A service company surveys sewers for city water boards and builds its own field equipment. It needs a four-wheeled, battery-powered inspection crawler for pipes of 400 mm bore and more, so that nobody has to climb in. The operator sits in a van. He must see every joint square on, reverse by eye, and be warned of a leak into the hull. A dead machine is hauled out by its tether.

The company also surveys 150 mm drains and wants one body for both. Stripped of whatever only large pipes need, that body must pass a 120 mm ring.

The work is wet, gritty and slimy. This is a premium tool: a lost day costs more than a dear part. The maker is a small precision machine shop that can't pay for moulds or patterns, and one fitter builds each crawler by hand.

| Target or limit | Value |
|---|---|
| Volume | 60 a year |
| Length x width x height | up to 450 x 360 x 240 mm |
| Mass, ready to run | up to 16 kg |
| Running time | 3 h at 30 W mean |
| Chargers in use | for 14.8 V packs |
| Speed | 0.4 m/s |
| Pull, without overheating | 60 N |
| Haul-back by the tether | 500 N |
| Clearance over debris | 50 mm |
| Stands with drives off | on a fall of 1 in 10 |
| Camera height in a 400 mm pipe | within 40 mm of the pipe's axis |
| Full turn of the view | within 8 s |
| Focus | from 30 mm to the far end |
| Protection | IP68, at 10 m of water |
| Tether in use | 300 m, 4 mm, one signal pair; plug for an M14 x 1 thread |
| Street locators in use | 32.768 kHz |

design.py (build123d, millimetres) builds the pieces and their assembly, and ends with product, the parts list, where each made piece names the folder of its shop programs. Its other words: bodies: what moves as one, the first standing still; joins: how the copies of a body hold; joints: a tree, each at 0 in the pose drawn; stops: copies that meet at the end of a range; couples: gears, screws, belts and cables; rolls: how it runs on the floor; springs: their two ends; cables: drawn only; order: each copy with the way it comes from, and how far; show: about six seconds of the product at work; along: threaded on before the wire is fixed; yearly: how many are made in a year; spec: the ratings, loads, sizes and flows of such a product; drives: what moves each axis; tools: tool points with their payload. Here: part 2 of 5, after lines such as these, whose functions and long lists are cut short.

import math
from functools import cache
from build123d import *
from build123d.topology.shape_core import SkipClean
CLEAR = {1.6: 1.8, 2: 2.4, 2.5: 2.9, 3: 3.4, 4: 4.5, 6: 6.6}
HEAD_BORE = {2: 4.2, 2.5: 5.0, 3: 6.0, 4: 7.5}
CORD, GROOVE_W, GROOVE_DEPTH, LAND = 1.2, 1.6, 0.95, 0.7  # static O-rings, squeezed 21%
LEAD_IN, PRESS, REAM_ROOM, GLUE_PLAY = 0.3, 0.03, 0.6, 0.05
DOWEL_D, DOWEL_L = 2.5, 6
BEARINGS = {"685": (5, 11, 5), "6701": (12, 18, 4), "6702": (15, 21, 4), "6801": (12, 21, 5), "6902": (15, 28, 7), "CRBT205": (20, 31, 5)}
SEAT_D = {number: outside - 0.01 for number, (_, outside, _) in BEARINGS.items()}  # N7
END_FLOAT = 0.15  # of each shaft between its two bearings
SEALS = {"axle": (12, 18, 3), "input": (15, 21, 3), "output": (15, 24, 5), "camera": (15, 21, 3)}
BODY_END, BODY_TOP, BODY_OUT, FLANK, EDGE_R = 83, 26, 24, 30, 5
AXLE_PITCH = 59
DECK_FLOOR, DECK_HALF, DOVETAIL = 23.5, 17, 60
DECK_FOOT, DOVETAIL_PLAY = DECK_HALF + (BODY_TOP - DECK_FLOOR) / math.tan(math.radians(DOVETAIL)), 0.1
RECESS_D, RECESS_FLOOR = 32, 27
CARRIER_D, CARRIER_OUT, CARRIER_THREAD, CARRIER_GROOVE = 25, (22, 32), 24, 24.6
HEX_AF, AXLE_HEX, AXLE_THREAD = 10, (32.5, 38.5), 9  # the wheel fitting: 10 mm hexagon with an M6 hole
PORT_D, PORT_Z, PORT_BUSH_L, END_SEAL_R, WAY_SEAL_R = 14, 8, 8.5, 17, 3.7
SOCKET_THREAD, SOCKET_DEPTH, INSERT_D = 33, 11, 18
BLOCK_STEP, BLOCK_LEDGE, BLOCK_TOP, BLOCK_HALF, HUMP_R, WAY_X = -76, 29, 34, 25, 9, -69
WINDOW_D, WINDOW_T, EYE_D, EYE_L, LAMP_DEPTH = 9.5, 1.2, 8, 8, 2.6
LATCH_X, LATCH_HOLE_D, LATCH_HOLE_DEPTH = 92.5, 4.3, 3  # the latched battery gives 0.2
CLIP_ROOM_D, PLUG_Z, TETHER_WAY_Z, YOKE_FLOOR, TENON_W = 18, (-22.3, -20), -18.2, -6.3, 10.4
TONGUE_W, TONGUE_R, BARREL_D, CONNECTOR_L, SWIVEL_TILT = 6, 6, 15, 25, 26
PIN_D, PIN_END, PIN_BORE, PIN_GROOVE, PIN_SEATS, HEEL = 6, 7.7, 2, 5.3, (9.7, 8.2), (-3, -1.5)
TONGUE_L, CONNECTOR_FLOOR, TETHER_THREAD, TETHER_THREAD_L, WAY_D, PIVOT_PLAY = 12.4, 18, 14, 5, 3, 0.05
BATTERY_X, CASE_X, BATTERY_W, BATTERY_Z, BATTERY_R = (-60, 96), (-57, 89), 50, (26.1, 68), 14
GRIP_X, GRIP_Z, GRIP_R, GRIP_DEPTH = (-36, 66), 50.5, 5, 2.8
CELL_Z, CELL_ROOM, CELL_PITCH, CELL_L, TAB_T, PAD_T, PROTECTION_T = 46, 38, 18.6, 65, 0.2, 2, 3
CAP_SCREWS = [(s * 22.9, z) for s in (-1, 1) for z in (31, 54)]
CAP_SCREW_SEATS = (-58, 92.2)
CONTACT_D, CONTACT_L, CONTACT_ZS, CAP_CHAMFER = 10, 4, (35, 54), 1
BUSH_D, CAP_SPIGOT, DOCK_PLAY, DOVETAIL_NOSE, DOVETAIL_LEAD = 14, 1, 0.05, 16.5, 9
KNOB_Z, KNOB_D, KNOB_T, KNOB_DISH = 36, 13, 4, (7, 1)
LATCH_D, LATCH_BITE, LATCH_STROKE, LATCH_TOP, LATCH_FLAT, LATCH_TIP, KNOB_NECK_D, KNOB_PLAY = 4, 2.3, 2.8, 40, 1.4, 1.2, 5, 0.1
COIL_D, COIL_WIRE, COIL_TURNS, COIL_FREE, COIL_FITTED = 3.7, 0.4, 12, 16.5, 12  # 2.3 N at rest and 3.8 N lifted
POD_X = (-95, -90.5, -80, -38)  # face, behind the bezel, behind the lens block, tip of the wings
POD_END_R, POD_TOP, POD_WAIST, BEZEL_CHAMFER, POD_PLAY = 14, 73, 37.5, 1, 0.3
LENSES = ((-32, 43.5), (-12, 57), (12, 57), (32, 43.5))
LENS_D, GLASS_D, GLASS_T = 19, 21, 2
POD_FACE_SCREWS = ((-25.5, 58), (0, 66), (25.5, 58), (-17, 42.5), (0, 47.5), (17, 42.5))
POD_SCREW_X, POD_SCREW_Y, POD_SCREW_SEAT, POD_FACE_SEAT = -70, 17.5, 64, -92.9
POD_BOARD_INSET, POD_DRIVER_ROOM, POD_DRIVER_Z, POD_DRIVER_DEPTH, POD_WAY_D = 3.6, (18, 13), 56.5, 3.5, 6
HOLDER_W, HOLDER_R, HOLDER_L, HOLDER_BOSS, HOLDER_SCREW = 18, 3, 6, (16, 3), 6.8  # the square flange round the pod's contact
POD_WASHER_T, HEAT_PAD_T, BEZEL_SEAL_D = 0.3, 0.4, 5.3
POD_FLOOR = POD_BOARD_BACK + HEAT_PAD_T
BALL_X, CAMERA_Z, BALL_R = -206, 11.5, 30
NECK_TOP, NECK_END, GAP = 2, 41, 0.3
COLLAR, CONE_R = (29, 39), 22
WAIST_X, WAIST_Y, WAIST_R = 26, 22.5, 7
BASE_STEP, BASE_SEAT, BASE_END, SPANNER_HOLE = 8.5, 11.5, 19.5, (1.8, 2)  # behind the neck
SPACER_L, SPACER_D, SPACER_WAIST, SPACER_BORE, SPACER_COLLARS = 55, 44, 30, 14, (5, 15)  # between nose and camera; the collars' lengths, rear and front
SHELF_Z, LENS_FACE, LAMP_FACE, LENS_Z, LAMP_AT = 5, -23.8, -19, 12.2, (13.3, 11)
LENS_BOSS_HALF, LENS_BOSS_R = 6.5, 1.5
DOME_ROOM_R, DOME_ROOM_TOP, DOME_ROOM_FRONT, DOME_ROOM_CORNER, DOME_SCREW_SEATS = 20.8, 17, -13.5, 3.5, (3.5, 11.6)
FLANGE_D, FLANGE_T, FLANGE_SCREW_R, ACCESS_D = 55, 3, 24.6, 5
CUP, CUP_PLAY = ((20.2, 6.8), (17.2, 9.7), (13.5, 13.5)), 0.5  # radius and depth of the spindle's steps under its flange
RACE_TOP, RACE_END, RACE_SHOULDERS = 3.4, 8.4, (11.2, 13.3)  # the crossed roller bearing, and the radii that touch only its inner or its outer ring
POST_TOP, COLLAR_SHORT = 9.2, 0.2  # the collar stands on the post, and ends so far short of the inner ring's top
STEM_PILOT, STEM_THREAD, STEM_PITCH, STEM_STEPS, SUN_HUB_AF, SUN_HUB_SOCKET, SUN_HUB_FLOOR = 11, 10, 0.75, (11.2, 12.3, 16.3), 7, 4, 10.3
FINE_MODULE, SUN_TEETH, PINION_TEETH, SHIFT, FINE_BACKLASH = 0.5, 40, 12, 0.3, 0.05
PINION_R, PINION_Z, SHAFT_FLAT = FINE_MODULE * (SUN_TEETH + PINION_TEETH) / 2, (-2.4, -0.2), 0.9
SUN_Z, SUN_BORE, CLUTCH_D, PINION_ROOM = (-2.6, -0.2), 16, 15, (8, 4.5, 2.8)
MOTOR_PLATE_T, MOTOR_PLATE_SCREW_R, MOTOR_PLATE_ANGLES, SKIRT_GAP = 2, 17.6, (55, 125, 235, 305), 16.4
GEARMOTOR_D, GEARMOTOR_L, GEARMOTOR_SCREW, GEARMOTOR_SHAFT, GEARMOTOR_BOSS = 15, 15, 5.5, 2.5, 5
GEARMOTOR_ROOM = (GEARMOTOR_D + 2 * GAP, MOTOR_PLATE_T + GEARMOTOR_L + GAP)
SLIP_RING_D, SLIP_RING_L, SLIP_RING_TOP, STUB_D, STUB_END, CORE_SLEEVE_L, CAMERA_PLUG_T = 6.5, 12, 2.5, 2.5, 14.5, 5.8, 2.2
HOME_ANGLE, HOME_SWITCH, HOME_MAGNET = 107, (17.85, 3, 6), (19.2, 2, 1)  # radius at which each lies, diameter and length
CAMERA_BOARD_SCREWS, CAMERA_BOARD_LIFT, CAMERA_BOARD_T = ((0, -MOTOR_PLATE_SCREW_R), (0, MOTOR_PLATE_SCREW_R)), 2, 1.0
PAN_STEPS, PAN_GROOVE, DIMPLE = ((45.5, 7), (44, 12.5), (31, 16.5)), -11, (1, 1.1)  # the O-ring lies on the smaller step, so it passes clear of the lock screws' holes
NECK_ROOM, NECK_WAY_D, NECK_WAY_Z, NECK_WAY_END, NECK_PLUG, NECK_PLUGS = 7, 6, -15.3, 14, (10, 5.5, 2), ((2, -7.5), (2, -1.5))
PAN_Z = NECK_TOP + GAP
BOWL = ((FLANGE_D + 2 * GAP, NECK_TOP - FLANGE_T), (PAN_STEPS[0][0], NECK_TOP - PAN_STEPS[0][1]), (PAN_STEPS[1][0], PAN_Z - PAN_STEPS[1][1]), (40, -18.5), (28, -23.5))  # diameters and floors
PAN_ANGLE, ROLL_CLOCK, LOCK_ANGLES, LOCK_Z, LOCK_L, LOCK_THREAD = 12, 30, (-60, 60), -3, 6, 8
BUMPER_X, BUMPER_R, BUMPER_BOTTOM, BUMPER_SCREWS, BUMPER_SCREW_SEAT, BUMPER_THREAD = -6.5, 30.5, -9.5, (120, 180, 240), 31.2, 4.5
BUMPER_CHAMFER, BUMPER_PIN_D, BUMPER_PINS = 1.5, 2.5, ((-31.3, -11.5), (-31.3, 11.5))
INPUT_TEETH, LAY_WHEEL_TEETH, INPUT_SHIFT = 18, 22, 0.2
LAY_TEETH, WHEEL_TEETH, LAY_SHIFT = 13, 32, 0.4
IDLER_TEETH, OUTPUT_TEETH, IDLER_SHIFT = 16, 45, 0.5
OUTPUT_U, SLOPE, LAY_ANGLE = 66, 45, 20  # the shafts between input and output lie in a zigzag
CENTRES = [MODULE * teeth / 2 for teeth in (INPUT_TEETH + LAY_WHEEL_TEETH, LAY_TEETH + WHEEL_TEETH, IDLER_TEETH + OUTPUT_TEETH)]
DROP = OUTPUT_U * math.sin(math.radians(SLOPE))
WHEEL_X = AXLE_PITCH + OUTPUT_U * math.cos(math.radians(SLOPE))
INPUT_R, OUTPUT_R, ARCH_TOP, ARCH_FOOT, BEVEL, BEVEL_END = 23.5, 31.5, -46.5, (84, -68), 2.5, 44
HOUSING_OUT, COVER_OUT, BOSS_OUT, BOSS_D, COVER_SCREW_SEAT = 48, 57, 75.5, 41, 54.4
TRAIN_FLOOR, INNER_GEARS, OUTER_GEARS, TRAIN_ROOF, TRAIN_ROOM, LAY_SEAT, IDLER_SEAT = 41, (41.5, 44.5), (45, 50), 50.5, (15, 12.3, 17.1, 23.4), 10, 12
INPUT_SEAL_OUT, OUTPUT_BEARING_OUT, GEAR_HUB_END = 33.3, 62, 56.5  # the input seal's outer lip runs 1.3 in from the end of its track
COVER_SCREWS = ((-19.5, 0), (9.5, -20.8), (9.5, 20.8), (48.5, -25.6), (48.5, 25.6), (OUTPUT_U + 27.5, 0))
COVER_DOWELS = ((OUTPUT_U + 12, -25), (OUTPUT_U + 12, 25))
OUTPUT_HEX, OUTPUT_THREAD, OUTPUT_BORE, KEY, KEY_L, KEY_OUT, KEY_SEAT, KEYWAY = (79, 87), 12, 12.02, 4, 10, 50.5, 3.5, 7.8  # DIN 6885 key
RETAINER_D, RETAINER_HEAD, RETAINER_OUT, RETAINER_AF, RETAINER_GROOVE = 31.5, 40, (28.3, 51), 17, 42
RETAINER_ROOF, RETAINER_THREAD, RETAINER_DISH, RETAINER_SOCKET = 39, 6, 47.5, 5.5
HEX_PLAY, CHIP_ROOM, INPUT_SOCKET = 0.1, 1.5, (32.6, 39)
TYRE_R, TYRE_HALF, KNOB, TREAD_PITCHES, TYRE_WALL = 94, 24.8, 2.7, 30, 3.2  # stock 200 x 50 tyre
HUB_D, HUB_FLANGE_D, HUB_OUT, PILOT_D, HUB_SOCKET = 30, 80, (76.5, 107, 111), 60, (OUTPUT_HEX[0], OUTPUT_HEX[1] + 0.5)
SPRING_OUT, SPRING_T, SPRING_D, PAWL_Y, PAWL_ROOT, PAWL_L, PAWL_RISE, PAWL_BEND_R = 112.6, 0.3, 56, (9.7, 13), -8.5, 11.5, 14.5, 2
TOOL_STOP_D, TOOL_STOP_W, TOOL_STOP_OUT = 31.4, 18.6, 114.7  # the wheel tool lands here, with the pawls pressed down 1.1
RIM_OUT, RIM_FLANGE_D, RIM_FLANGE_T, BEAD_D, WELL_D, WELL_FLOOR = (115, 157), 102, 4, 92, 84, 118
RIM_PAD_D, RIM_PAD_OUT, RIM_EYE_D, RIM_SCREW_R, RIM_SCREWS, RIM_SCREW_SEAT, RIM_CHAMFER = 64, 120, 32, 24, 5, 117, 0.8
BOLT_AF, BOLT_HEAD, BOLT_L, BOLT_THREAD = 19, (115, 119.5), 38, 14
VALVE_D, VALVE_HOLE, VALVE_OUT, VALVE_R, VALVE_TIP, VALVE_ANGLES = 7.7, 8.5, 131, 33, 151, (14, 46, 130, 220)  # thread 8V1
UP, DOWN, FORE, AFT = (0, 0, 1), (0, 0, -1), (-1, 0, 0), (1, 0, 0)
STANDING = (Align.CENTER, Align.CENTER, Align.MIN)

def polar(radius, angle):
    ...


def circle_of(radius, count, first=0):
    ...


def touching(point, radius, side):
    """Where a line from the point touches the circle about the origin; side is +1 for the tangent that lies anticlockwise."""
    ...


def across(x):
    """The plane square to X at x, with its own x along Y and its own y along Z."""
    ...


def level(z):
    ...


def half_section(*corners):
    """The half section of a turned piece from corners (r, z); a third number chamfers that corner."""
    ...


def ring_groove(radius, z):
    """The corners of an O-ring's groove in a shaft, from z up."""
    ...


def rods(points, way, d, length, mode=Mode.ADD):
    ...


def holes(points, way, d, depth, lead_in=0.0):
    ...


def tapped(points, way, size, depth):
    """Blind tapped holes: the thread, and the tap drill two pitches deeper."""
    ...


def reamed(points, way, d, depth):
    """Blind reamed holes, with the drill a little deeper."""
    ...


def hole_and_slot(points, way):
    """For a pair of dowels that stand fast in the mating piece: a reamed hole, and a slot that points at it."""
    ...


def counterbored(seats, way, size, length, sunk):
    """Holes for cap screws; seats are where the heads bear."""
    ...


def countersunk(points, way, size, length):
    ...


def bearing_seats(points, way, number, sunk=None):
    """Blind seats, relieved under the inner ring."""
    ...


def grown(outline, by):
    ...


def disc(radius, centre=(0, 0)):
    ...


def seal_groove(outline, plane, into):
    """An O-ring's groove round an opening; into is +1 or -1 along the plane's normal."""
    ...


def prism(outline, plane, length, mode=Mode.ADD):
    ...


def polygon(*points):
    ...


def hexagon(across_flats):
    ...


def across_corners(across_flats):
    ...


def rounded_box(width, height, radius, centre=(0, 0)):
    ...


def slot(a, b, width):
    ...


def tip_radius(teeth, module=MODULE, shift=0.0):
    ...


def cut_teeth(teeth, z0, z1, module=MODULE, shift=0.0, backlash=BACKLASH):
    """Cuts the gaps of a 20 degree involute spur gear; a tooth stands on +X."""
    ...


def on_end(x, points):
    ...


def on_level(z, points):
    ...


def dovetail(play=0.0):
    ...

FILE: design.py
def make_pivot_pin():
    """Pressed through the tongue; its hollow end, with the O-ring, lies toward +Z, and its cross hole toward +X."""
    journal, seat, half = (PIN_D - PIVOT_PLAY) / 2, (PIN_D + PRESS) / 2, TONGUE_W / 2
    with BuildPart() as part:
        revolve(half_section((0, -PIN_END), (journal, -PIN_END, LEAD_IN), (journal, -half), (seat, 0.3 - half), (seat, half - 0.3), (journal, half), *ring_groove(journal, PIN_GROOVE), (journal, PIN_END, 0.2), (0, PIN_END)), Axis.Z)
        holes([(0, 0, PIN_END)], DOWN, PIN_BORE, PIN_END + PIN_BORE, LEAD_IN)
        holes([(0, 0, 0)], AFT, WAY_D, PIN_D)
    return part.part


def make_tether_connector():
    """Axis Z, pivot along Y; the mouth has the tether plug's M14 x 1 thread. Upright, the tongue's heel stands on the fork's floor."""
    shoulder, barrel, thread, thread_end = TONGUE_L, BARREL_D / 2, TETHER_THREAD / 2, CONNECTOR_L - TETHER_THREAD_L
    heel = [(x, YOKE_FLOOR) for x in HEEL]
    with BuildPart() as part:
        revolve(half_section(
            (0, YOKE_FLOOR), (barrel, YOKE_FLOOR), (barrel, thread_end - 1.6, LEAD_IN), (thread - 0.7, thread_end - 1.6), (thread - 0.7, thread_end), (thread, thread_end), (thread, CONNECTOR_L, 0.6),
            (CONTACT_D / 2, CONNECTOR_L, LEAD_IN), (CONTACT_D / 2, CONNECTOR_FLOOR), (WAY_D / 2, CONNECTOR_FLOOR), (WAY_D / 2, 0), (0, 0)), Axis.Z)
        with BuildSketch(Plane.XZ):
            with Locations((0, shoulder)):
                Rectangle(20, 20, align=(Align.CENTER, Align.MAX))
            with Locations((0, 10)):
                SlotCenterToCenter(20, 2 * TONGUE_R, rotation=90, mode=Mode.SUBTRACT)
            Polygon((0, 0), touching(heel[0], TONGUE_R, -1), *heel, touching(heel[1], TONGUE_R, 1), align=None, mode=Mode.SUBTRACT)
        extrude(amount=10, both=True, mode=Mode.SUBTRACT)
        for side in (-1, 1):
            with Locations((0, side * (TONGUE_W / 2 + 5), shoulder - 10)):
                Box(20, 10, 20, mode=Mode.SUBTRACT)
        holes([(0, -TONGUE_W / 2, 0)], (0, 1, 0), PIN_D, TONGUE_W)
    return part.part


# ---------------------------------------------------------------- Battery
@cache
def battery_section():
    with BuildSketch() as sketch:
        with Locations((0, BATTERY_Z[0])):
            Rectangle(BATTERY_W, BATTERY_Z[1] - BATTERY_Z[0], align=(Align.CENTER, Align.MIN))
        fillet(sketch.vertices().group_by(Axis.Y)[-1], BATTERY_R)
    return sketch.face()


def cell_room(less=0.0):
    return rounded_box(CELL_ROOM - 2 * less, CELL_ROOM - 2 * less, CELL_ROOM / 4 - less, (0, CELL_Z))


def make_battery_case():
    front, rear = CASE_X
    with BuildPart() as part:
        prism(battery_section(), across(front), rear - front)
        prism(dovetail(DOVETAIL_PLAY), across(front), rear - front)
        for side in (-1, 1):  # the dovetail's nose tapers, and finds the deck's slot
            prism(polygon((front, side * DOVETAIL_NOSE), (front + DOVETAIL_LEAD, side * DECK_FOOT), (front, side * DECK_FOOT)), level(DECK_FLOOR), BATTERY_Z[0] - DECK_FLOOR, Mode.SUBTRACT)
        prism(cell_room(), across(front), rear - front, Mode.SUBTRACT)
        for side, x in zip((-1, 1), CASE_X):
            seal_groove(cell_room(0.1), across(x), -side)
            tapped(on_end(x, CAP_SCREWS), (-side, 0, 0), 2, 5.8)
            # Finger groove
            y = side * (BATTERY_W / 2 + GRIP_R - GRIP_DEPTH)
            with BuildSketch(Plane((sum(GRIP_X) / 2, y, GRIP_Z))) as groove:
                SlotCenterToCenter(GRIP_X[1] - GRIP_X[0], 2 * GRIP_R)
                split(bisect_by=Plane.XZ, keep=Keep.TOP if side > 0 else Keep.BOTTOM)
            revolve(axis=Axis((0, y, GRIP_Z), AFT), mode=Mode.SUBTRACT)
    return part.part


def cap_tongue():
    half = DOVETAIL_NOSE
    return polygon((-half, DECK_FLOOR + 0.1), (half, DECK_FLOOR + 0.1), (half, BATTERY_Z[0]), (-half, BATTERY_Z[0]))


def cap_screw_notches(seat, way):
    holes(on_end(seat, CAP_SCREWS), -Vector(way), CLEAR[2], 6)
    for y, z in CAP_SCREWS:
        prism(slot((y, z), (1.3 * y, z), HEAD_BORE[2]), across(seat), 6 * way[0], Mode.SUBTRACT)


def make_battery_front_cap():
    with BuildPart() as part:
        prism(battery_section(), across(BATTERY_X[0]), CASE_X[0] - BATTERY_X[0])
        prism(cap_tongue(), across(BATTERY_X[0]), CASE_X[0] - BATTERY_X[0])
        prism(cell_room(DOCK_PLAY), across(CASE_X[0]), CAP_SPIGOT)  # locates the sockets in the case
        cap_screw_notches(CAP_SCREW_SEATS[0], FORE)
        holes([(BATTERY_X[0], 0, z) for z in CONTACT_ZS], AFT, CONTACT_D, 4, LEAD_IN)
    return part.part


def make_battery_rear_cap():
    thick = BATTERY_X[1] - CASE_X[1]
    with BuildPart() as part:
        prism(battery_section(), across(CASE_X[1]), thick)
        chamfer(part.faces().sort_by(Axis.X)[-1].edges().filter_by(lambda e: e.center().Z > BATTERY_Z[0] + 1), CAP_CHAMFER)
        prism(cap_tongue(), across(CASE_X[1]), thick)
        cap_screw_notches(CAP_SCREW_SEATS[1], AFT)
        # The latch bolt's bore, and the slot whose ends stop its knob
        reamed([(LATCH_X, 0, DECK_FLOOR)], UP, LATCH_D, LATCH_TOP + COIL_FITTED - DECK_FLOOR)
        prism(slot((0, KNOB_Z + KNOB_PLAY), (0, KNOB_Z + LATCH_STROKE - KNOB_PLAY), KNOB_NECK_D + 2 * KNOB_PLAY), across(BATTERY_X[1]), LATCH_X + LATCH_TIP - BATTERY_X[1], Mode.SUBTRACT)
    return part.part


def make_latch_bolt():
    """Its bevel rides up onto the deck as the battery slides home; its square back then bears in the tail block's hole."""
    radius, tip = (LATCH_D - 0.05) / 2, DECK_FLOOR - LATCH_BITE
    with BuildPart() as part:
        rods([(0, 0, tip)], UP, 2 * radius, LATCH_TOP - tip)
        prism(polygon((LATCH_TIP, tip), (-LATCH_D / 2, DECK_FLOOR + 0.2), (-LATCH_D / 2, tip)), Plane.XZ.offset(-LATCH_D), 2 * LATCH_D, Mode.SUBTRACT)
        with Locations((LATCH_FLAT, 0, 2 * KNOB_Z - LATCH_TOP)):
            Box(LATCH_D, LATCH_D, LATCH_TOP, align=(Align.MIN, Align.CENTER, Align.MIN), mode=Mode.SUBTRACT)
        holes([(LATCH_FLAT, 0, KNOB_Z)], FORE, 2, LATCH_D)
    return part.part


def make_latch_knob():
    """Pushed up with a thumb; z = 0 lies on the bolt's flat."""
    face, (dish, sunk) = BATTERY_X[1] - LATCH_X - LATCH_FLAT, KNOB_DISH
    top = face + KNOB_T
    with BuildPart() as part:
        revolve(half_section((0, 0), (KNOB_NECK_D / 2, 0), (KNOB_NECK_D / 2, face + KNOB_PLAY), (KNOB_D / 2, face + KNOB_PLAY, LEAD_IN), (KNOB_D / 2, top, 0.6), (0, top)), Axis.Z)
        holes([(0, 0, top)], DOWN, dish, sunk)
        countersunk([(0, 0, top - sunk)], DOWN, 2, top)
    return part.part


def make_latch_spring():
    with BuildPart() as part:
        rods([(0, 0, 0)], UP, COIL_D, COIL_FITTED)
        holes([(0, 0, 0)], UP, COIL_D - 2 * COIL_WIRE, COIL_FITTED)
    return part.part


# ---------------------------------------------------------------- Light pod
@cache
def pod_outline(inset=0.0):
    """A kidney: round ends about the outer lamps, a crown and a waist tangent to both."""
    y, z = LENSES[-1]
    ends = []
    for height, way in ((POD_TOP, 1), (POD_WAIST, -1)):
        rise = height - way * POD_END_R - z
        centre = z - (y * y - rise * rise) / (2 * rise)
        ends.append(Vector(y, z) + Vector(y, z - centre).normalized() * way * (POD_END_R - inset))
    top, bottom = ends
    with BuildSketch() as sketch:
        with BuildLine():
            ThreePointArc((-top.X, top.Y), (0, POD_TOP - inset), top)
            ThreePointArc((-bottom.X, bottom.Y), (0, POD_WAIST + inset), bottom)
            for side in (-1, 1):
                ThreePointArc((side * top.X, top.Y), (side * (y + POD_END_R - inset), z), (side * bottom.X, bottom.Y))
        make_face()
    return sketch.face()


def make_pod_bezel():
    with BuildPart() as part:
        prism(pod_outline(), across(POD_X[0]), POD_X[1] - POD_X[0])
        chamfer(part.faces().sort_by(Axis.X)[0].edges(), BEZEL_CHAMFER)
        holes(on_end(POD_X[0], LENSES), AFT, LENS_D, 5, BEZEL_CHAMFER)
        counterbored(on_end(POD_FACE_SEAT, POD_FACE_SCREWS), AFT, 2, 3, 3)
        holes(on_end(POD_X[1], POD_FACE_SCREWS), FORE, BEZEL_SEAL_D, GROOVE_DEPTH)  # an O-ring round each screw
    return part.part


def make_pod_lens_block():
    thick = POD_X[2] - POD_X[1]
    with BuildPart() as part:
        prism(pod_outline(), across(POD_X[1]), thick)
        holes(on_end(POD_X[1], LENSES), AFT, LENS_D, thick)
        holes(on_end(POD_X[1], LENSES), AFT, GLASS_D + 0.1, GLASS_T)
        holes(on_end(POD_X[1], POD_FACE_SCREWS), AFT, CLEAR[2], thick)
        seal_groove(pod_outline(POD_BOARD_INSET - 0.2), across(POD_X[2]), -1)
    return part.part


def wing_section(x, half, z, end_r, crown):
    """One section of the pod's tapering back: round ends at height z, and an arched top."""
    rise = crown - end_r - z
    centre = z - (half * half - rise * rise) / (2 * rise)
    top = Vector(half, z) + Vector(half, z - centre).normalized() * end_r
    edges = [Edge.make_three_point_arc((-top.X, top.Y), (0, crown), top), Edge.make_three_point_arc(top, (half + end_r, z), (half, z - end_r)),
             Edge.make_line((half, z - end_r), (-half, z - end_r)), Edge.make_three_point_arc((-half, z - end_r), (-half - end_r, z), (-top.X, top.Y))]
    return across(x) * Face(Wire(edges))


def holder_screws():
    return [(s * HOLDER_SCREW, k * HOLDER_SCREW) for s in (-1, 1) for k in (-1, 1)]


def make_contact_holder():
    """Carries the pod's contact in its bush; z = 0 lies in the pod's back."""
    (boss, rise), bush, way = HOLDER_BOSS, BUSH_D / 2, POD_WAY_D / 2
    corner = math.sqrt(2) * (HOLDER_W / 2 - HOLDER_R) + HOLDER_R
    with BuildPart() as part:
        revolve(half_section((bush, 0), (boss / 2, 0, LEAD_IN), (boss / 2, -rise), (corner + 0.5, -rise), (corner + 0.5, -HOLDER_L), (way, -HOLDER_L), (way, -CONTACT_L), (bush, -CONTACT_L)), Axis.Z)
        prism(rounded_box(HOLDER_W, HOLDER_W, HOLDER_R), level(0), -HOLDER_L, Mode.INTERSECT)
        holes(on_level(-rise, holder_screws()), DOWN, CLEAR[1.6], HOLDER_L)
        seal_groove(disc(WAY_SEAL_R), level(-HOLDER_L), 1)
    return part.part


def make_pod_body():
    front, tip = POD_X[2:]
    with BuildPart() as part:
        loft([wing_section(front, 22, 46, 26, 85), wing_section(tip, 22, 43, 2, 51)], ruled=True)
        prism(pod_outline(), across(front), tip - front, Mode.INTERSECT)
        # Room for the battery's nose and for the contact block
        prism(grown(battery_section(), POD_PLAY), across(BATTERY_X[0]), 30, Mode.SUBTRACT)
        with Locations((BLOCK_STEP - POD_PLAY, 0, BLOCK_TOP)):
            Box(30, 2 * (BLOCK_HALF + DOCK_PLAY), 10, align=(Align.MIN, Align.CENTER, Align.MAX), mode=Mode.SUBTRACT)
        prism(slot((0, CONTACT_ZS[0] - 20), (0, CONTACT_ZS[0]), 2 * (HUMP_R + POD_PLAY)), across(BLOCK_STEP - POD_PLAY), 20, Mode.SUBTRACT)
        prism(pod_outline(POD_BOARD_INSET - 0.2), across(front), POD_FLOOR - front, Mode.SUBTRACT)
        tapped(on_end(POD_FLOOR, POD_FACE_SCREWS), AFT, 2, 3.5)
        # The contact's holder lies sunk in the back, on an O-ring
        holder_seat = BATTERY_X[0] - HOLDER_L
        prism(rounded_box(HOLDER_W + 0.4, HOLDER_W + 0.4, HOLDER_R + 0.2, (0, CONTACT_ZS[1])), across(holder_seat), HOLDER_L, Mode.SUBTRACT)
        tapped([(holder_seat, y, CONTACT_ZS[1] + z) for y, z in holder_screws()], FORE, 1.6, 3.3)
        prism(rounded_box(*POD_DRIVER_ROOM, 3.5, (0, POD_DRIVER_Z)), across(POD_FLOOR), POD_DRIVER_DEPTH, Mode.SUBTRACT)
        holes([(front, 0, CONTACT_ZS[1])], AFT, POD_WAY_D, 20)
        counterbored([(POD_SCREW_X, s * POD_SCREW_Y, POD_SCREW_SEAT) for s in (-1, 1)], DOWN, 4, 35, 12)
    return part.part


# ---------------------------------------------------------------- Camera
def stepped(steps, top):
    """The corners of steps (radius, depth) that follow each other downward from top."""
    return [corner for (r, depth), above in zip(steps, [top, *(d for _, d in steps)]) for corner in ((r, -above), (r, -depth))]


def fixed_inside(floor):
    """The inside that camera base and pan housing share: room for the spindle, round the post that the seal runs on and the sun hub screws into."""
    room = stepped([(r + CUP_PLAY, depth + GAP) for r, depth in CUP], FLANGE_T + GAP)
    post, pilot, thread, step = SEALS["camera"][0] / 2, STEM_PILOT / 2, STEM_THREAD / 2, STEM_STEPS[0] + 0.2
    return *room, (post, room[-1][1]), (post, -POST_TOP, LEAD_IN), (pilot, -POST_TOP, 0.2), (pilot, -step), (thread, -step), (thread, -floor)


def spanner_holes():
    return on_level(0.1 - (BASE_STEP + BASE_SEAT) / 2, circle_of(BALL_R - 1.5, 8, 22.5))


def make_camera_base():
    """Axis Z, from the neck's rear face; the spigot has the nose socket's M33 x 1 thread."""
    recess, thread, floor = FLANGE_D / 2 + GAP, SOCKET_THREAD / 2, BASE_END - CAMERA_PLUG_T
    with BuildPart() as part:
        revolve(half_section(
            *fixed_inside(floor), (INSERT_D / 2, -floor), (INSERT_D / 2, -BASE_END, LEAD_IN), (thread, -BASE_END, 0.7), (thread, -BASE_SEAT - 1.6), (thread - 0.7, -BASE_SEAT - 1.6), (thread - 0.7, -BASE_SEAT),
            (BALL_R - 1.5, -BASE_SEAT, 0.5), (BALL_R - 1.5, -BASE_STEP), (BALL_R, -BASE_STEP, 0.6), (BALL_R, -GAP, 0.2), (recess, -GAP), (recess, -FLANGE_T - GAP)), Axis.Z)
        for x, y, z in spanner_holes():
            holes([(x, y, z)], (-x, -y, 0), *SPANNER_HOLE)
        holes(on_level(0, circle_of(FLANGE_SCREW_R, 6)), DOWN, ACCESS_D, BASE_SEAT)  # for the neck's screws, and as drains
    return part.part


def make_camera_spacer():
    """Brings the camera ahead of the front tyres. Axis Z, from the nose's face; behind it has the camera base's spigot, and in front the nose's socket."""
    insert, thread, collar, waist, bore = (d / 2 for d in (INSERT_D, SOCKET_THREAD, SPACER_D, SPACER_WAIST, SPACER_BORE))
    end, face, floor, slope, (rear, front) = BASE_SEAT - BASE_END, SPACER_L, SPACER_L - SOCKET_DEPTH, collar - waist, SPACER_COLLARS
    with BuildPart() as part:
        revolve(half_section(
            (insert, end, LEAD_IN), (thread, end, 0.7), (thread, -1.6), (thread - 0.7, -1.6), (thread - 0.7, 0), (collar, 0, 0.5), (collar, rear), (waist, rear + slope),
            (waist, face - front - slope), (collar, face - front), (collar, face, 0.5), (thread, face), (thread, floor + 2), (thread - 0.5, floor + 2), (thread - 0.5, floor),
            (insert, floor), (insert, floor - 2), (bore, floor - 2), (bore, end + CAMERA_PLUG_T), (insert, end + CAMERA_PLUG_T)), Axis.Z)
        seal_groove(disc(thread + 0.3), level(face), -1)
        for x, y in circle_of(collar, 8, 22.5):
            holes([(x, y, face - front / 2)], (-x, -y, 0), *SPANNER_HOLE)
    return part.part


def dimples():
    """Where the lock screws' points clock the pan housing and hold it down."""
    return on_level(LOCK_Z - PAN_Z, [polar((PAN_STEPS[0][0] - 0.04) / 2, angle) for angle in LOCK_ANGLES])


def make_pan_housing():
    (collar, collar_end), (land, land_end), (stub, end) = (((d - 0.04) / 2, depth) for d, depth in PAN_STEPS)
    (pilot, deep), (r, d, thick) = DIMPLE, HOME_MAGNET
    with BuildPart() as part:
        revolve(half_section(
            *fixed_inside(end), (stub, -end, LEAD_IN), (stub, -land_end), (land, -land_end, 0.5), *ring_groove(land, PAN_GROOVE), (land, -collar_end), (collar, -collar_end, LEAD_IN), (collar, -FLANGE_T - GAP, 0.2)), Axis.Z)
        holes([(*polar(r, HOME_ANGLE), -CUP[0][1] - GAP)], DOWN, d + GLUE_PLAY, thick)
        for x, y, z in dimples():
            holes([(x, y, z)], (-x, -y, 0), pilot, deep, deep - pilot / 2)
    return part.part


def gearmotor_screws():
    return [(PINION_R, s * GEARMOTOR_SCREW) for s in (-1, 1)]


def motor_plate_screws():
    return [polar(MOTOR_PLATE_SCREW_R, angle) for angle in MOTOR_PLATE_ANGLES]


def home_switch():
    return polar(HOME_SWITCH[0], HOME_ANGLE)


def make_spindle():
    """A cup that turns round the fixed post, with the bearing inside it and the seal in its floor."""
    (_, outside, width), race, end, (room, half, deep) = SEALS["camera"], SEAT_D["CRBT205"] / 2, CUP[-1][1], PINION_ROOM
    seal, collar, relief = outside / 2, RACE_SHOULDERS[0] + CUP_PLAY, RACE_SHOULDERS[1]
    with BuildPart() as part:
        revolve(half_section(
            (race, 0, LEAD_IN), *stepped(((FLANGE_D / 2, FLANGE_T), *CUP), 0), (seal, -end, LEAD_IN), (seal, width - end), (seal - 1.2, width - end),
            (seal - 1.2, -POST_TOP - GAP), (collar, -POST_TOP - GAP), (collar, -RACE_END - GAP), (relief, -RACE_END - GAP), (relief, -RACE_END), (race, -RACE_END)), Axis.Z)
        seal_groove(disc(DOME_ROOM_R), level(0), -1)
        prism(slot((PINION_R, -half), (PINION_R, half), room), level(0), -deep, Mode.SUBTRACT)
        holes(on_level(0, circle_of(FLANGE_SCREW_R, 6, 30)), DOWN, 2, FLANGE_T)
        countersunk(on_level(-FLANGE_T, circle_of(FLANGE_SCREW_R, 6)), UP, 2, FLANGE_T)
        tapped(on_level(0, [*motor_plate_screws(), *CAMERA_BOARD_SCREWS]), DOWN, 2, 4.6)
        holes([(*home_switch(), 0)], DOWN, HOME_SWITCH[1] + GLUE_PLAY, HOME_SWITCH[2])
    return part.part


def dome_room(less=0.0):
    with BuildSketch() as sketch:
        Circle(DOME_ROOM_R - less)
        split(bisect_by=Plane.YZ.offset(DOME_ROOM_FRONT + less))
        fillet([v for v in sketch.vertices() if v.X < 0], DOME_ROOM_CORNER - less)
    return sketch.face()


def make_motor_plate():
    """Carries the gear motor and the slip ring; its skirt holds the bearing's outer ring down."""
    skirt, relief = BEARINGS["CRBT205"][1] / 2 - 0.05, RACE_SHOULDERS[1]
    with BuildPart() as part:
        revolve(half_section((relief, 0), (relief, -RACE_TOP), (skirt, -RACE_TOP, LEAD_IN), (skirt, 0)), Axis.Z)
        Box(2 * DOME_ROOM_R, SKIRT_GAP, 2 * RACE_TOP, mode=Mode.SUBTRACT)
        prism(dome_room(GAP), level(0), MOTOR_PLATE_T)
        for points, d in (([(0, 0)], SLIP_RING_D + GLUE_PLAY), ([(PINION_R, 0)], GEARMOTOR_BOSS + 0.05), (gearmotor_screws(), CLEAR[1.6]), ([home_switch(), *CAMERA_BOARD_SCREWS], CLEAR[2])):
            holes(on_level(0, points), UP, d, MOTOR_PLATE_T)
        countersunk(on_level(MOTOR_PLATE_T, motor_plate_screws()), DOWN, 2, MOTOR_PLATE_T)
    return part.part


def make_bearing_collar():
    """Stands on the post and carries the bearing's inner ring on its flange; it is a piece of its own because the seal must pass over the post."""
    bore, race, flange, top = STEM_PILOT / 2, (BEARINGS["CRBT205"][0] - 0.02) / 2, RACE_SHOULDERS[0], -RACE_TOP - COLLAR_SHORT
    with BuildPart() as part:
        revolve(half_section((bore, top, LEAD_IN), (race, top, LEAD_IN), (race, -RACE_END), (flange, -RACE_END), (flange, -POST_TOP), (bore, -POST_TOP)), Axis.Z)
    return part.part


def make_sun_hub():
    """Screws into the post, and clamps the bearing's inner ring on the collar; it carries the sun gear on its clutch, and the slip ring's core."""
    (floor, top), (pilot_end, relief_end, end), thread = SUN_Z, STEM_STEPS, STEM_THREAD / 2
    pilot, flange, bore = (STEM_PILOT - 0.03) / 2, RACE_SHOULDERS[0], (SUN_HUB_AF + HEX_PLAY) / 2
    with BuildPart() as part:
        revolve(half_section(
            (bore, top), (CLUTCH_D / 2, top, LEAD_IN), (CLUTCH_D / 2, floor), (flange, floor), (flange, -RACE_TOP), (pilot, -RACE_TOP), (pilot, -pilot_end, 0.2),
            (thread - 0.5, -pilot_end), (thread - 0.5, -relief_end), (thread, -relief_end), (thread, -end, 0.5), (WAY_D / 2, -end), (WAY_D / 2, -SUN_HUB_FLOOR), (bore, -SUN_HUB_FLOOR)), Axis.Z)
        prism(hexagon(SUN_HUB_AF + HEX_PLAY), level(top), -SUN_HUB_SOCKET, Mode.SUBTRACT)
    return part.part


def make_sun_gear():
    tip, (z0, z1) = tip_radius(SUN_TEETH, FINE_MODULE, -SHIFT), SUN_Z
    with BuildPart() as part:
        revolve(half_section((SUN_BORE / 2, z0, LEAD_IN), (tip, z0), (tip, z1), (SUN_BORE / 2, z1)), Axis.Z)
        cut_teeth(SUN_TEETH, z0, z1, FINE_MODULE, -SHIFT, FINE_BACKLASH)
    return part.part


def flatted_shaft(play=0.0):
    """The section of a gear motor's shaft, with its flat toward +X."""
    return disc((GEARMOTOR_SHAFT + play) / 2).cut(Pos(SHAFT_FLAT + play / 2 + 2, 0) * polygon((-2, -2), (2, -2), (2, 2), (-2, 2)))


def make_camera_pinion():
    z0, z1 = PINION_Z
    with BuildPart() as part:
        rods([(0, 0, z0)], UP, 2 * tip_radius(PINION_TEETH, FINE_MODULE, SHIFT), z1 - z0)
        prism(flatted_shaft(GLUE_PLAY), level(z0), z1 - z0, Mode.SUBTRACT)
        cut_teeth(PINION_TEETH, z0, z1, FINE_MODULE, SHIFT, FINE_BACKLASH)
    return part.part


def neck_screws():
    return circle_of(FLANGE_SCREW_R, 6, ROLL_CLOCK - 90)

def make_neck():
    with BuildPart() as part:
        with BuildSketch() as bullet:
            with BuildLine():
                CenterArc((0, 0), BALL_R, 90, 90)
                Polyline((0, BALL_R), (NECK_END, BALL_R), (NECK_END, 0), (-BALL_R, 0))
            make_face()
        revolve(axis=Axis.X)
        # Above the flat only a conical collar stays, hollowed to clear the dome
        with Locations((-BALL_R - 1, 0, NECK_TOP)):
            waste = Box(BALL_R + 1 + COLLAR[1], 70, 35, align=(Align.MIN, Align.CENTER, Align.MIN), mode=Mode.PRIVATE)
        slope = (BALL_R - CONE_R) / (COLLAR[1] - COLLAR[0])
        cone = Solid.make_cone(CONE_R - 4 * slope, BALL_R + slope, COLLAR[1] - COLLAR[0] + 5, across(COLLAR[0] - 4))
        add(waste.cut(cone), mode=Mode.SUBTRACT)
        holes([(0, 0, NECK_TOP)], UP, 2 * BALL_R + 1, BALL_R)
        # A scallop in each flank gives the lens its view to the rear
        for side in (-1, 1):
            with BuildSketch(level(-BALL_R)) as scallop:
                Polygon((-4, side * 31.5), (WAIST_X + 3.5, side * (WAIST_Y - 1.6)), (COLLAR[1] + 1.5, side * 32), (COLLAR[1] + 1.5, side * 40), (-4, side * 40), align=None)
                fillet(scallop.vertices().sort_by(lambda v: abs(v.Y))[0], WAIST_R)
            extrude(amount=2 * BALL_R, dir=UP, mode=Mode.SUBTRACT)
        # Bowl for the pan unit
        for d, floor in BOWL:
            holes([(0, 0, NECK_TOP)], DOWN, d, NECK_TOP - floor)
        holes([(0, 0, BOWL[1][1])], DOWN, BOWL[2][0], 1, 2 * LEAD_IN)  # leads the O-ring in
        # Room for the rotate motor, and the way to the bowl
        holes([(NECK_END, 0, 0)], FORE, 2 * DOME_ROOM_R, NECK_ROOM)
        y, z = polar(PINION_R, ROLL_CLOCK - 90)
        holes([(NECK_END, y, z)], FORE, *GEARMOTOR_ROOM)
        holes([(NECK_END, -y, NECK_WAY_Z)], FORE, NECK_WAY_D, NECK_END - NECK_WAY_END)
        tapped(on_end(NECK_END, neck_screws()), FORE, 2, 3.6)
        for angle in BUMPER_SCREWS:
            tapped([(*polar(BALL_R, angle), LOCK_Z)], (*polar(-1, angle), 0), 2, BUMPER_THREAD)
        for angle in LOCK_ANGLES:
            holes([(*polar(BALL_R, angle), LOCK_Z)], (*polar(-1, angle), 0), 2.5, LOCK_THREAD)
    return part.part


def dome_screws():
    """Seats of the dome's six screws: the two on the shelf lie low."""
    return [(x, y, DOME_SCREW_SEATS[x > -10]) for x, y in circle_of(FLANGE_SCREW_R, 6, 30)]


def dome_eyes():
    return [(LAMP_FACE, -LAMP_AT[0], LAMP_AT[1]), (LENS_FACE, 0, LENS_Z), (LAMP_FACE, LAMP_AT[0], LAMP_AT[1])]


def make_dome():
    with BuildPart() as part:
        Sphere(BALL_R, rotation=(0, 0, 180))
        split(bisect_by=level(PAN_Z))
        with BuildSketch(level(SHELF_Z)) as facets:
            Polygon((-35, -28), (LAMP_FACE, -28), (LAMP_FACE, -LENS_BOSS_HALF), (LENS_FACE, -LENS_BOSS_HALF), (LENS_FACE, LENS_BOSS_HALF), (LAMP_FACE, LENS_BOSS_HALF), (LAMP_FACE, 28), (-35, 28), align=None)
            fillet([v for v in facets.vertices() if v.X == LENS_FACE], LENS_BOSS_R)
        extrude(amount=BALL_R, dir=UP, mode=Mode.SUBTRACT)
        prism(dome_room(), level(PAN_Z), DOME_ROOM_TOP - PAN_Z, Mode.SUBTRACT)
        holes([(PINION_R, 0, PAN_Z)], UP, GEARMOTOR_ROOM[0] - 0.2, GEARMOTOR_ROOM[1])
        holes([(0, 0, PAN_Z)], UP, 26, 21)
        holes(dome_eyes(), AFT, WINDOW_D + 0.1, WINDOW_T + LEAD_IN)
        holes(dome_eyes(), AFT, EYE_D + 0.1, WINDOW_T + LEAD_IN + LAMP_DEPTH)
        holes(dome_eyes(), AFT, 3, 9)
        holes(dome_eyes()[1:2], AFT, EYE_D + 0.1, 12)
        counterbored(dome_screws(), DOWN, 2, 10, 20)
    return part.part


def make_bumper():
    with BuildPart() as part:
        with Locations((BUMPER_X, 0, BUMPER_BOTTOM)):
            Cylinder(BUMPER_R, NECK_TOP - BUMPER_BOTTOM, align=STANDING)
        chamfer(part.edges().filter_by(GeomType.CIRCLE).sort_by(Axis.Z)[0], BUMPER_CHAMFER)
        split(bisect_by=across(BUMPER_X), keep=Keep.BOTTOM)
        Sphere(BALL_R, mode=Mode.SUBTRACT)
        holes([(0, 0, 0)], UP, 2 * BALL_R, 5)
        for angle in BUMPER_SCREWS:
            counterbored([(*polar(BUMPER_SCREW_SEAT, angle), LOCK_Z)], (*polar(-1, angle), 0), 2, 3, 8)
        holes(on_level(NECK_TOP, BUMPER_PINS), DOWN, BUMPER_PIN_D, 3)
    return part.part


# ---------------------------------------------------------------- Extensions
def hull(*circles):
    """The outline round circles (u, radius) that stand in a row."""
    with BuildSketch() as sketch:
        for (u0, r0), (u1, r1) in zip(circles, circles[1:]):
            lean = 90 + math.degrees(math.asin((r1 - r0) / (u1 - u0)))
            a, b = Vector(u0, 0) + Vector(polar(r0, lean)), Vector(u1, 0) + Vector(polar(r1, lean))
            with BuildLine():
                ThreePointArc(a, (u0 - r0, 0), (a.X, -a.Y))
                ThreePointArc(b, (u1 + r1, 0), (b.X, -b.Y))
                Line(a, b)
                Line((a.X, -a.Y), (b.X, -b.Y))
            make_face()
    return sketch.face()


def teardrop():
    return hull((0, INPUT_R), (OUTPUT_U, OUTPUT_R))


def train(end):
    """Where a gear train lies on its flank: its own x runs from the input to the output."""
    return Pos(end * AXLE_PITCH, 0) * Rot(0, 0, -90 + end * (90 - SLOPE))


def on_train(end, points, z):
    return [(train(end) * Pos(u, v, z)).position for u, v in points]


def bearing_of(a, b):
    """The angle at which b lies from a."""
    return math.degrees(math.atan2(b[1] - a[1], b[0] - a[0]))


def train_shafts():
    """Input, lay shaft, idler and output, each at its centre distance from the one before."""
    lay, output, (_, near, far) = polar(CENTRES[0], LAY_ANGLE), (OUTPUT_U, 0), CENTRES
    span = math.dist(lay, output)
    u, v = polar(near, bearing_of(lay, output) - math.degrees(math.acos((near**2 + span**2 - far**2) / (2 * near * span))))
    return (0, 0), lay, (lay[0] + u, lay[1] + v), output


SHAFTS = train_shafts()


@cache
def train_room():
    with BuildSketch() as sketch:
        for shaft, radius in zip(SHAFTS, TRAIN_ROOM):
            add(disc(radius, shaft))
        add(slot(SHAFTS[0], SHAFTS[2], 2 * TRAIN_ROOM[1]))
        fillet([v for v in sketch.vertices() if abs(v.Y) > 1], 8.5)
    return sketch.face()


def make_extension_housing():
    with BuildPart() as part:
        with BuildSketch(level(FLANK)) as outline:
            with BuildLine():
                x, y = ARCH_FOOT
                ThreePointArc((-x, y), (0, ARCH_TOP), (x, y))
                Polyline((x, y), (WHEEL_X, -DROP), (AXLE_PITCH, 0), (AXLE_PITCH, INPUT_R), (-AXLE_PITCH, INPUT_R), (-AXLE_PITCH, 0), (-WHEEL_X, -DROP), (-x, y))
            make_face()
            for end in (-1, 1):
                add(train(end) * teardrop())
            fillet([v for v in outline.vertices() if math.dist((abs(v.X), v.Y), ARCH_FOOT) < 5], 12)
        extrude(amount=HOUSING_OUT - FLANK)
        chamfer(part.faces().sort_by(Axis.Z)[0].edges(), BEVEL)
        # The top edge is bevelled between the covers
        edge = [level(HOUSING_OUT + rise) * slot((-BEVEL_END, INPUT_R + 1), (BEVEL_END, INPUT_R + 1), 2 * (BEVEL + 1 + rise)) for rise in (-BEVEL - 0.5, 0)]
        loft(edge, ruled=True, mode=Mode.SUBTRACT)
        holes([(0, 0, HOUSING_OUT)], DOWN, RETAINER_D + 0.1, HOUSING_OUT - FLANK, 0.6)
        for end in (-1, 1):
            # A spigot locates each input in the flank's recess; seal and bearing lie behind it
            spigot = on_train(end, [(0, 0)], RECESS_FLOOR + 0.3)
            add(Pos(end * AXLE_PITCH, 0) * Solid.revolve(half_section((0, RECESS_FLOOR + 0.3), (RECESS_D / 2 - 0.05, RECESS_FLOOR + 0.3, LEAD_IN), (RECESS_D / 2 - 0.05, FLANK), (0, FLANK)), 360, Axis.Z))
            holes(spigot, UP, CARRIER_THREAD + 1, INPUT_SEAL_OUT - RECESS_FLOOR - 0.3)
            holes(on_train(end, [(0, 0)], INPUT_SEAL_OUT), UP, SEALS["input"][1], SEALS["input"][2], LEAD_IN)
            prism(train(end) * train_room(), level(HOUSING_OUT), TRAIN_FLOOR - HOUSING_OUT, Mode.SUBTRACT)
            seal_groove(train(end) * train_room(), level(HOUSING_OUT), -1)
            holes(on_train(end, [(0, 0)], TRAIN_FLOOR), DOWN, SEAT_D["6702"], BEARINGS["6702"][2], LEAD_IN)
            holes(on_train(end, [(0, 0)], TRAIN_FLOOR), DOWN, 18.5, 6)
            bearing_seats(on_train(end, SHAFTS[1:3], TRAIN_FLOOR), DOWN, "685")
            bearing_seats(on_train(end, [(OUTPUT_U, 0)], TRAIN_FLOOR), DOWN, "6801")
            tapped(on_train(end, COVER_SCREWS, HOUSING_OUT), DOWN, 2.5, 6.5)
            reamed(on_train(end, COVER_DOWELS, HOUSING_OUT), DOWN, DOWEL_D, DOWEL_L / 2)
    return part.part


def make_extension_cover():
    with BuildPart() as part:
        prism(teardrop(), level(HOUSING_OUT), COVER_OUT - HOUSING_OUT)
        chamfer(part.faces().sort_by(Axis.Z)[-1].edges(), BEVEL)
        rods([(OUTPUT_U, 0, COVER_OUT)], UP, BOSS_D, BOSS_OUT - COVER_OUT)
        chamfer(part.faces().sort_by(Axis.Z)[-1].edges(), BEVEL)
        counterbored(on_level(COVER_SCREW_SEAT, COVER_SCREWS), DOWN, 2.5, 7, 3)
        # Room for the outer gears; bearing and seal seats
        prism(train_room(), level(HOUSING_OUT), TRAIN_ROOF - HOUSING_OUT, Mode.SUBTRACT)
        bearing_seats(on_level(TRAIN_ROOF, SHAFTS[:3]), UP, "685")
        inside, width = [(OUTPUT_U, 0, TRAIN_ROOF)], BEARINGS["6902"][2]
        holes(inside, UP, SEAT_D["6902"], OUTPUT_BEARING_OUT + width - TRAIN_ROOF, LEAD_IN)
        holes(inside, UP, 22, BOSS_OUT - TRAIN_ROOF)
        holes([(OUTPUT_U, 0, BOSS_OUT)], DOWN, SEALS["output"][1], SEALS["output"][2], LEAD_IN)
        hole_and_slot(on_level(HOUSING_OUT, COVER_DOWELS), UP)
    return part.part


def outer_stub(start):
    """Shoulder and journal that run in a cover's 685 bearing."""
    return (3.4, start), (3.4, TRAIN_ROOF - END_FLOAT), (2.5, TRAIN_ROOF - END_FLOAT), (2.5, TRAIN_ROOF + 5, LEAD_IN), (0, TRAIN_ROOF + 5)


def inner_stub():
    """Journal and shoulder that run in the housing's 685 bearing."""
    return (0, TRAIN_FLOOR - 5), (2.5, TRAIN_FLOOR - 5, LEAD_IN), (2.5, TRAIN_FLOOR), (3.4, TRAIN_FLOOR), (3.4, INNER_GEARS[0])


def make_input_pinion():
    tip, (mouth, floor), (z0, z1) = tip_radius(INPUT_TEETH, shift=INPUT_SHIFT), INPUT_SOCKET, OUTER_GEARS
    with BuildPart() as part:
        revolve(half_section((0, mouth), (7.5, mouth, LEAD_IN), (7.5, TRAIN_FLOOR), (7.9, TRAIN_FLOOR), (7.9, z0), (tip, z0), (tip, z1), *outer_stub(z1)), Axis.Z)
        cut_teeth(INPUT_TEETH, z0, z1, shift=INPUT_SHIFT)
        holes([(0, 0, mouth)], UP, HEX_AF + HEX_PLAY, floor + CHIP_ROOM - mouth)
        prism(hexagon(HEX_AF + HEX_PLAY), level(mouth), floor - mouth, Mode.SUBTRACT)
    return part.part


def make_lay_shaft():
    """The second stage's pinion, with the seat that the first stage's wheel is pressed on."""
    tip, seat, shoulder, (z0, z1), (seat_start, seat_end) = tip_radius(LAY_TEETH, shift=LAY_SHIFT), (LAY_SEAT + PRESS) / 2, 5.6, INNER_GEARS, OUTER_GEARS
    with BuildPart() as part:
        revolve(half_section(*inner_stub(), (tip, z0), (tip, z1), (shoulder, z1), (shoulder, seat_start), (seat, seat_start), (seat, seat_end, LEAD_IN), *outer_stub(seat_end)), Axis.Z)
        cut_teeth(LAY_TEETH, z0, z1, shift=LAY_SHIFT)
    return part.part


def make_lay_wheel():
    tip, bore, (z0, z1) = tip_radius(LAY_WHEEL_TEETH, shift=-INPUT_SHIFT), LAY_SEAT / 2, OUTER_GEARS
    with BuildPart() as part:
        revolve(half_section((bore, z0, LEAD_IN), (tip, z0), (tip, z1), (bore, z1)), Axis.Z)
        cut_teeth(LAY_WHEEL_TEETH, z0, z1, shift=-INPUT_SHIFT)
    return part.part


def make_extension_idler():
    """The third stage's pinion, with the seat that the second stage's wheel is pressed on."""
    tip, seat, (z0, z1) = tip_radius(IDLER_TEETH, shift=IDLER_SHIFT), (IDLER_SEAT + PRESS) / 2, OUTER_GEARS
    with BuildPart() as part:
        revolve(half_section(*inner_stub(), (seat, INNER_GEARS[0], LEAD_IN), (seat, z0), (tip, z0), (tip, z1), *outer_stub(z1)), Axis.Z)
        cut_teeth(IDLER_TEETH, z0, z1, shift=IDLER_SHIFT)
    return part.part


def make_idler_wheel():
    tip, bore, (z0, z1) = tip_radius(WHEEL_TEETH, shift=-LAY_SHIFT), IDLER_SEAT / 2, INNER_GEARS
    with BuildPart() as part:
        revolve(half_section((bore, z0), (tip, z0), (tip, z1), (7.2, z1), (7.2, OUTER_GEARS[0]), (bore, OUTER_GEARS[0], LEAD_IN)), Axis.Z)
        cut_teeth(WHEEL_TEETH, z0, z1, shift=-LAY_SHIFT)
    return part.part


def make_output_gear():
    tip, (z0, z1) = tip_radius(OUTPUT_TEETH, shift=-IDLER_SHIFT), OUTER_GEARS
    with BuildPart() as part:
        revolve(half_section((OUTPUT_BORE / 2, z0), (tip, z0), (tip, z1), (11, z1), (11, GEAR_HUB_END, 0.5), (OUTPUT_BORE / 2, GEAR_HUB_END, LEAD_IN)), Axis.Z)
        cut_teeth(OUTPUT_TEETH, z0, z1, shift=-IDLER_SHIFT)
        with Locations((0, 0, z0)):
            Box(KEYWAY, KEY, GEAR_HUB_END - z0, align=(Align.MIN, Align.CENTER, Align.MIN), mode=Mode.SUBTRACT)
    return part.part


def key_outline():
    return slot((0, KEY_OUT - (KEY_L - KEY) / 2), (0, KEY_OUT + (KEY_L - KEY) / 2), KEY)


def make_output_shaft():
    corner = across_corners(HEX_AF) / 2
    with BuildPart() as part:
        revolve(half_section(
            (0, TRAIN_FLOOR - 5), (6, TRAIN_FLOOR - 5, LEAD_IN), (6, GEAR_HUB_END), (9.5, GEAR_HUB_END, LEAD_IN), (9.5, OUTPUT_BEARING_OUT - END_FLOAT, LEAD_IN), (7.5, OUTPUT_BEARING_OUT - END_FLOAT),
            (7.5, OUTPUT_HEX[0], 0.5), (corner, OUTPUT_HEX[0]), (corner, OUTPUT_HEX[1], 0.7), (0, OUTPUT_HEX[1])), Axis.Z)
        prism(disc(7).cut(hexagon(HEX_AF)), level(OUTPUT_HEX[0]), 9, Mode.SUBTRACT)
        prism(key_outline(), across(KEY_SEAT), 3, Mode.SUBTRACT)
        tapped([(0, 0, OUTPUT_HEX[1])], DOWN, 6, OUTPUT_THREAD)
    return part.part


def make_retainer():
    (inner, outer), body, thread = RETAINER_OUT, RETAINER_D / 2, CARRIER_THREAD / 2
    roof, dish = RETAINER_ROOF, RETAINER_DISH
    with BuildPart() as part:
        revolve(half_section(
            (0, roof), (thread - 0.5, roof), (thread - 0.5, inner + RETAINER_THREAD), (thread, inner + RETAINER_THREAD), (thread, inner), (body, inner, 0.6), *ring_groove(body, RETAINER_GROOVE),
            (body, HOUSING_OUT), (RETAINER_HEAD / 2, HOUSING_OUT), (RETAINER_HEAD / 2, outer, 0.6), (14.5, outer, 0.5), (14.5, dish + 1), (13.5, dish), (0, dish)), Axis.Z)
        holes([(0, 0, dish)], DOWN, RETAINER_AF + HEX_PLAY, RETAINER_SOCKET + CHIP_ROOM)
        prism(hexagon(RETAINER_AF + HEX_PLAY), level(dish), -RETAINER_SOCKET, Mode.SUBTRACT)
    return part.part


# ---------------------------------------------------------------- Wheels
def rim_screws():
    return circle_of(RIM_SCREW_R, RIM_SCREWS, 180 / RIM_SCREWS)


def make_hub():
    (inner, flange, face), pilot = HUB_OUT, (HEX_AF + HEX_PLAY) / 2
    with BuildPart() as part:
        revolve(half_section(
            (7.55, inner, LEAD_IN), (HUB_D / 2, inner, 0.5), (HUB_D / 2, flange), (HUB_FLANGE_D / 2, flange, 0.5), (HUB_FLANGE_D / 2, face), (PILOT_D / 2 - 0.03, face), (PILOT_D / 2 - 0.03, SPRING_OUT, LEAD_IN),
            (TOOL_STOP_D / 2, SPRING_OUT), (TOOL_STOP_D / 2, TOOL_STOP_OUT), (6, TOOL_STOP_OUT), (6, BOLT_HEAD[0]),
            (CLEAR[6] / 2, BOLT_HEAD[0]), (CLEAR[6] / 2, HUB_SOCKET[1] + CHIP_ROOM), (pilot, HUB_SOCKET[1] + CHIP_ROOM), (pilot, OUTPUT_HEX[0]), (7.55, OUTPUT_HEX[0])), Axis.Z)
        prism(hexagon(HEX_AF + HEX_PLAY), level(HUB_SOCKET[0]), HUB_SOCKET[1] - HUB_SOCKET[0], Mode.SUBTRACT)
        with Locations(*[(0, side * TOOL_STOP_W, SPRING_OUT) for side in (-1, 1)]):  # room for the pawls
            Box(TOOL_STOP_D, TOOL_STOP_W, 3, align=STANDING, mode=Mode.SUBTRACT)
        holes(on_level(flange, rim_screws()), UP, 3, 6)
    return part.part


def make_rim():
    (inner, outer), pilot = RIM_OUT, PILOT_D / 2 - 0.03
    with BuildPart() as part:
        revolve(half_section(
            (RIM_EYE_D / 2, SPRING_OUT + SPRING_T), (pilot, SPRING_OUT + SPRING_T, LEAD_IN), (pilot, inner), (BEAD_D / 2, inner, 0.8), (BEAD_D / 2, outer - RIM_FLANGE_T), (RIM_FLANGE_D / 2, outer - RIM_FLANGE_T, 0.8),
            (RIM_FLANGE_D / 2, outer, 0.6), (WELL_D / 2, outer, 0.6), (WELL_D / 2, WELL_FLOOR), (RIM_PAD_D / 2, WELL_FLOOR), (RIM_PAD_D / 2, RIM_PAD_OUT, RIM_CHAMFER), (RIM_EYE_D / 2, RIM_PAD_OUT, 0.6)), Axis.Z)
        counterbored(on_level(RIM_SCREW_SEAT, rim_screws()), DOWN, 3, 5, 4)
        holes([(WELL_D / 2 - 2, 0, VALVE_OUT)], AFT, VALVE_HOLE, 8)
        # The valve's hole is slotted through to the split face, so that tyre, tube and valve slide on together; the rim ring shuts it
        prism(slot((VALVE_R, 0), (BEAD_D / 2, 0), VALVE_HOLE), level(VALVE_OUT), SPRING_OUT - VALVE_OUT, Mode.SUBTRACT)
    return part.part


def make_rim_ring():
    with BuildPart() as part:
        revolve(half_section((PILOT_D / 2, HUB_OUT[2], LEAD_IN), (RIM_FLANGE_D / 2, HUB_OUT[2], 0.6), (RIM_FLANGE_D / 2, RIM_OUT[0], 0.8), (PILOT_D / 2, RIM_OUT[0], LEAD_IN)), Axis.Z)
    return part.part


def make_wheel_bolt():
    seat, top = BOLT_HEAD
    with BuildPart() as part:
        revolve(half_section((0, seat - BOLT_L), (3, seat - BOLT_L, 0.7), (3, seat), (across_corners(BOLT_AF) / 2, seat), (across_corners(BOLT_AF) / 2, top, 0.8), (0, top)), Axis.Z)
        prism(disc(12).cut(hexagon(BOLT_AF)), level(seat), top - seat, Mode.SUBTRACT)
    return part.part


def spring_blank(pawl_end):
    """The ratchet spring laid flat, with its two pawls cut off at pawl_end."""
    with BuildSketch() as sketch:
        Circle(SPRING_D / 2)
        Circle(RIM_EYE_D / 2, mode=Mode.SUBTRACT)
        with PolarLocations(0, 2):
            Polygon((-20, PAWL_Y[0]), (pawl_end, PAWL_Y[0]), (pawl_end, PAWL_Y[1]), (-20, PAWL_Y[1]), align=None)
        with Locations(*rim_screws()):
            Circle(CLEAR[3] / 2, mode=Mode.SUBTRACT)
    return sketch.face()


def make_ratchet_spring():
    """The bolt's corners ride over the two pawls as it is tightened and butt against them the other way; at rest they lie free beside its flats, and the wheel tool presses them down until it lands on the hub."""
    with BuildPart() as part:
        prism(spring_blank(PAWL_ROOT), level(0), SPRING_T)
        with BuildSketch(Plane.XZ.offset(-PAWL_Y[1]), mode=Mode.PRIVATE) as pawl:
            with BuildLine():
                bend = CenterArc((PAWL_ROOT, SPRING_T + PAWL_BEND_R), PAWL_BEND_R + SPRING_T / 2, -90, PAWL_RISE)
                PolarLine(bend @ 1, PAWL_L, PAWL_RISE)
            trace(line_width=SPRING_T)
        with PolarLocations(0, 2):
            add(extrude(pawl.sketch, PAWL_Y[1] - PAWL_Y[0], dir=(0, -1, 0), mode=Mode.PRIVATE))
    return part.part


def carcass(inset, bead):
    """The tyre's cross-section, inset from its outside; bead is the radius at which it ends."""
    half, centre, radius = (RIM_OUT[1] - RIM_OUT[0] - RIM_FLANGE_T) / 2 - inset, TYRE_R - KNOB - TYRE_HALF, TYRE_HALF - inset
    heel = centre - math.sqrt(radius**2 - half**2)
    with BuildSketch(Plane.XZ) as sketch:
        with BuildLine():
            ThreePointArc((heel, half), (centre + radius, 0), (heel, -half))
            Polyline((heel, half), (bead, half), (bead, -half), (heel, -half))
        make_face()
    return sketch.sketch
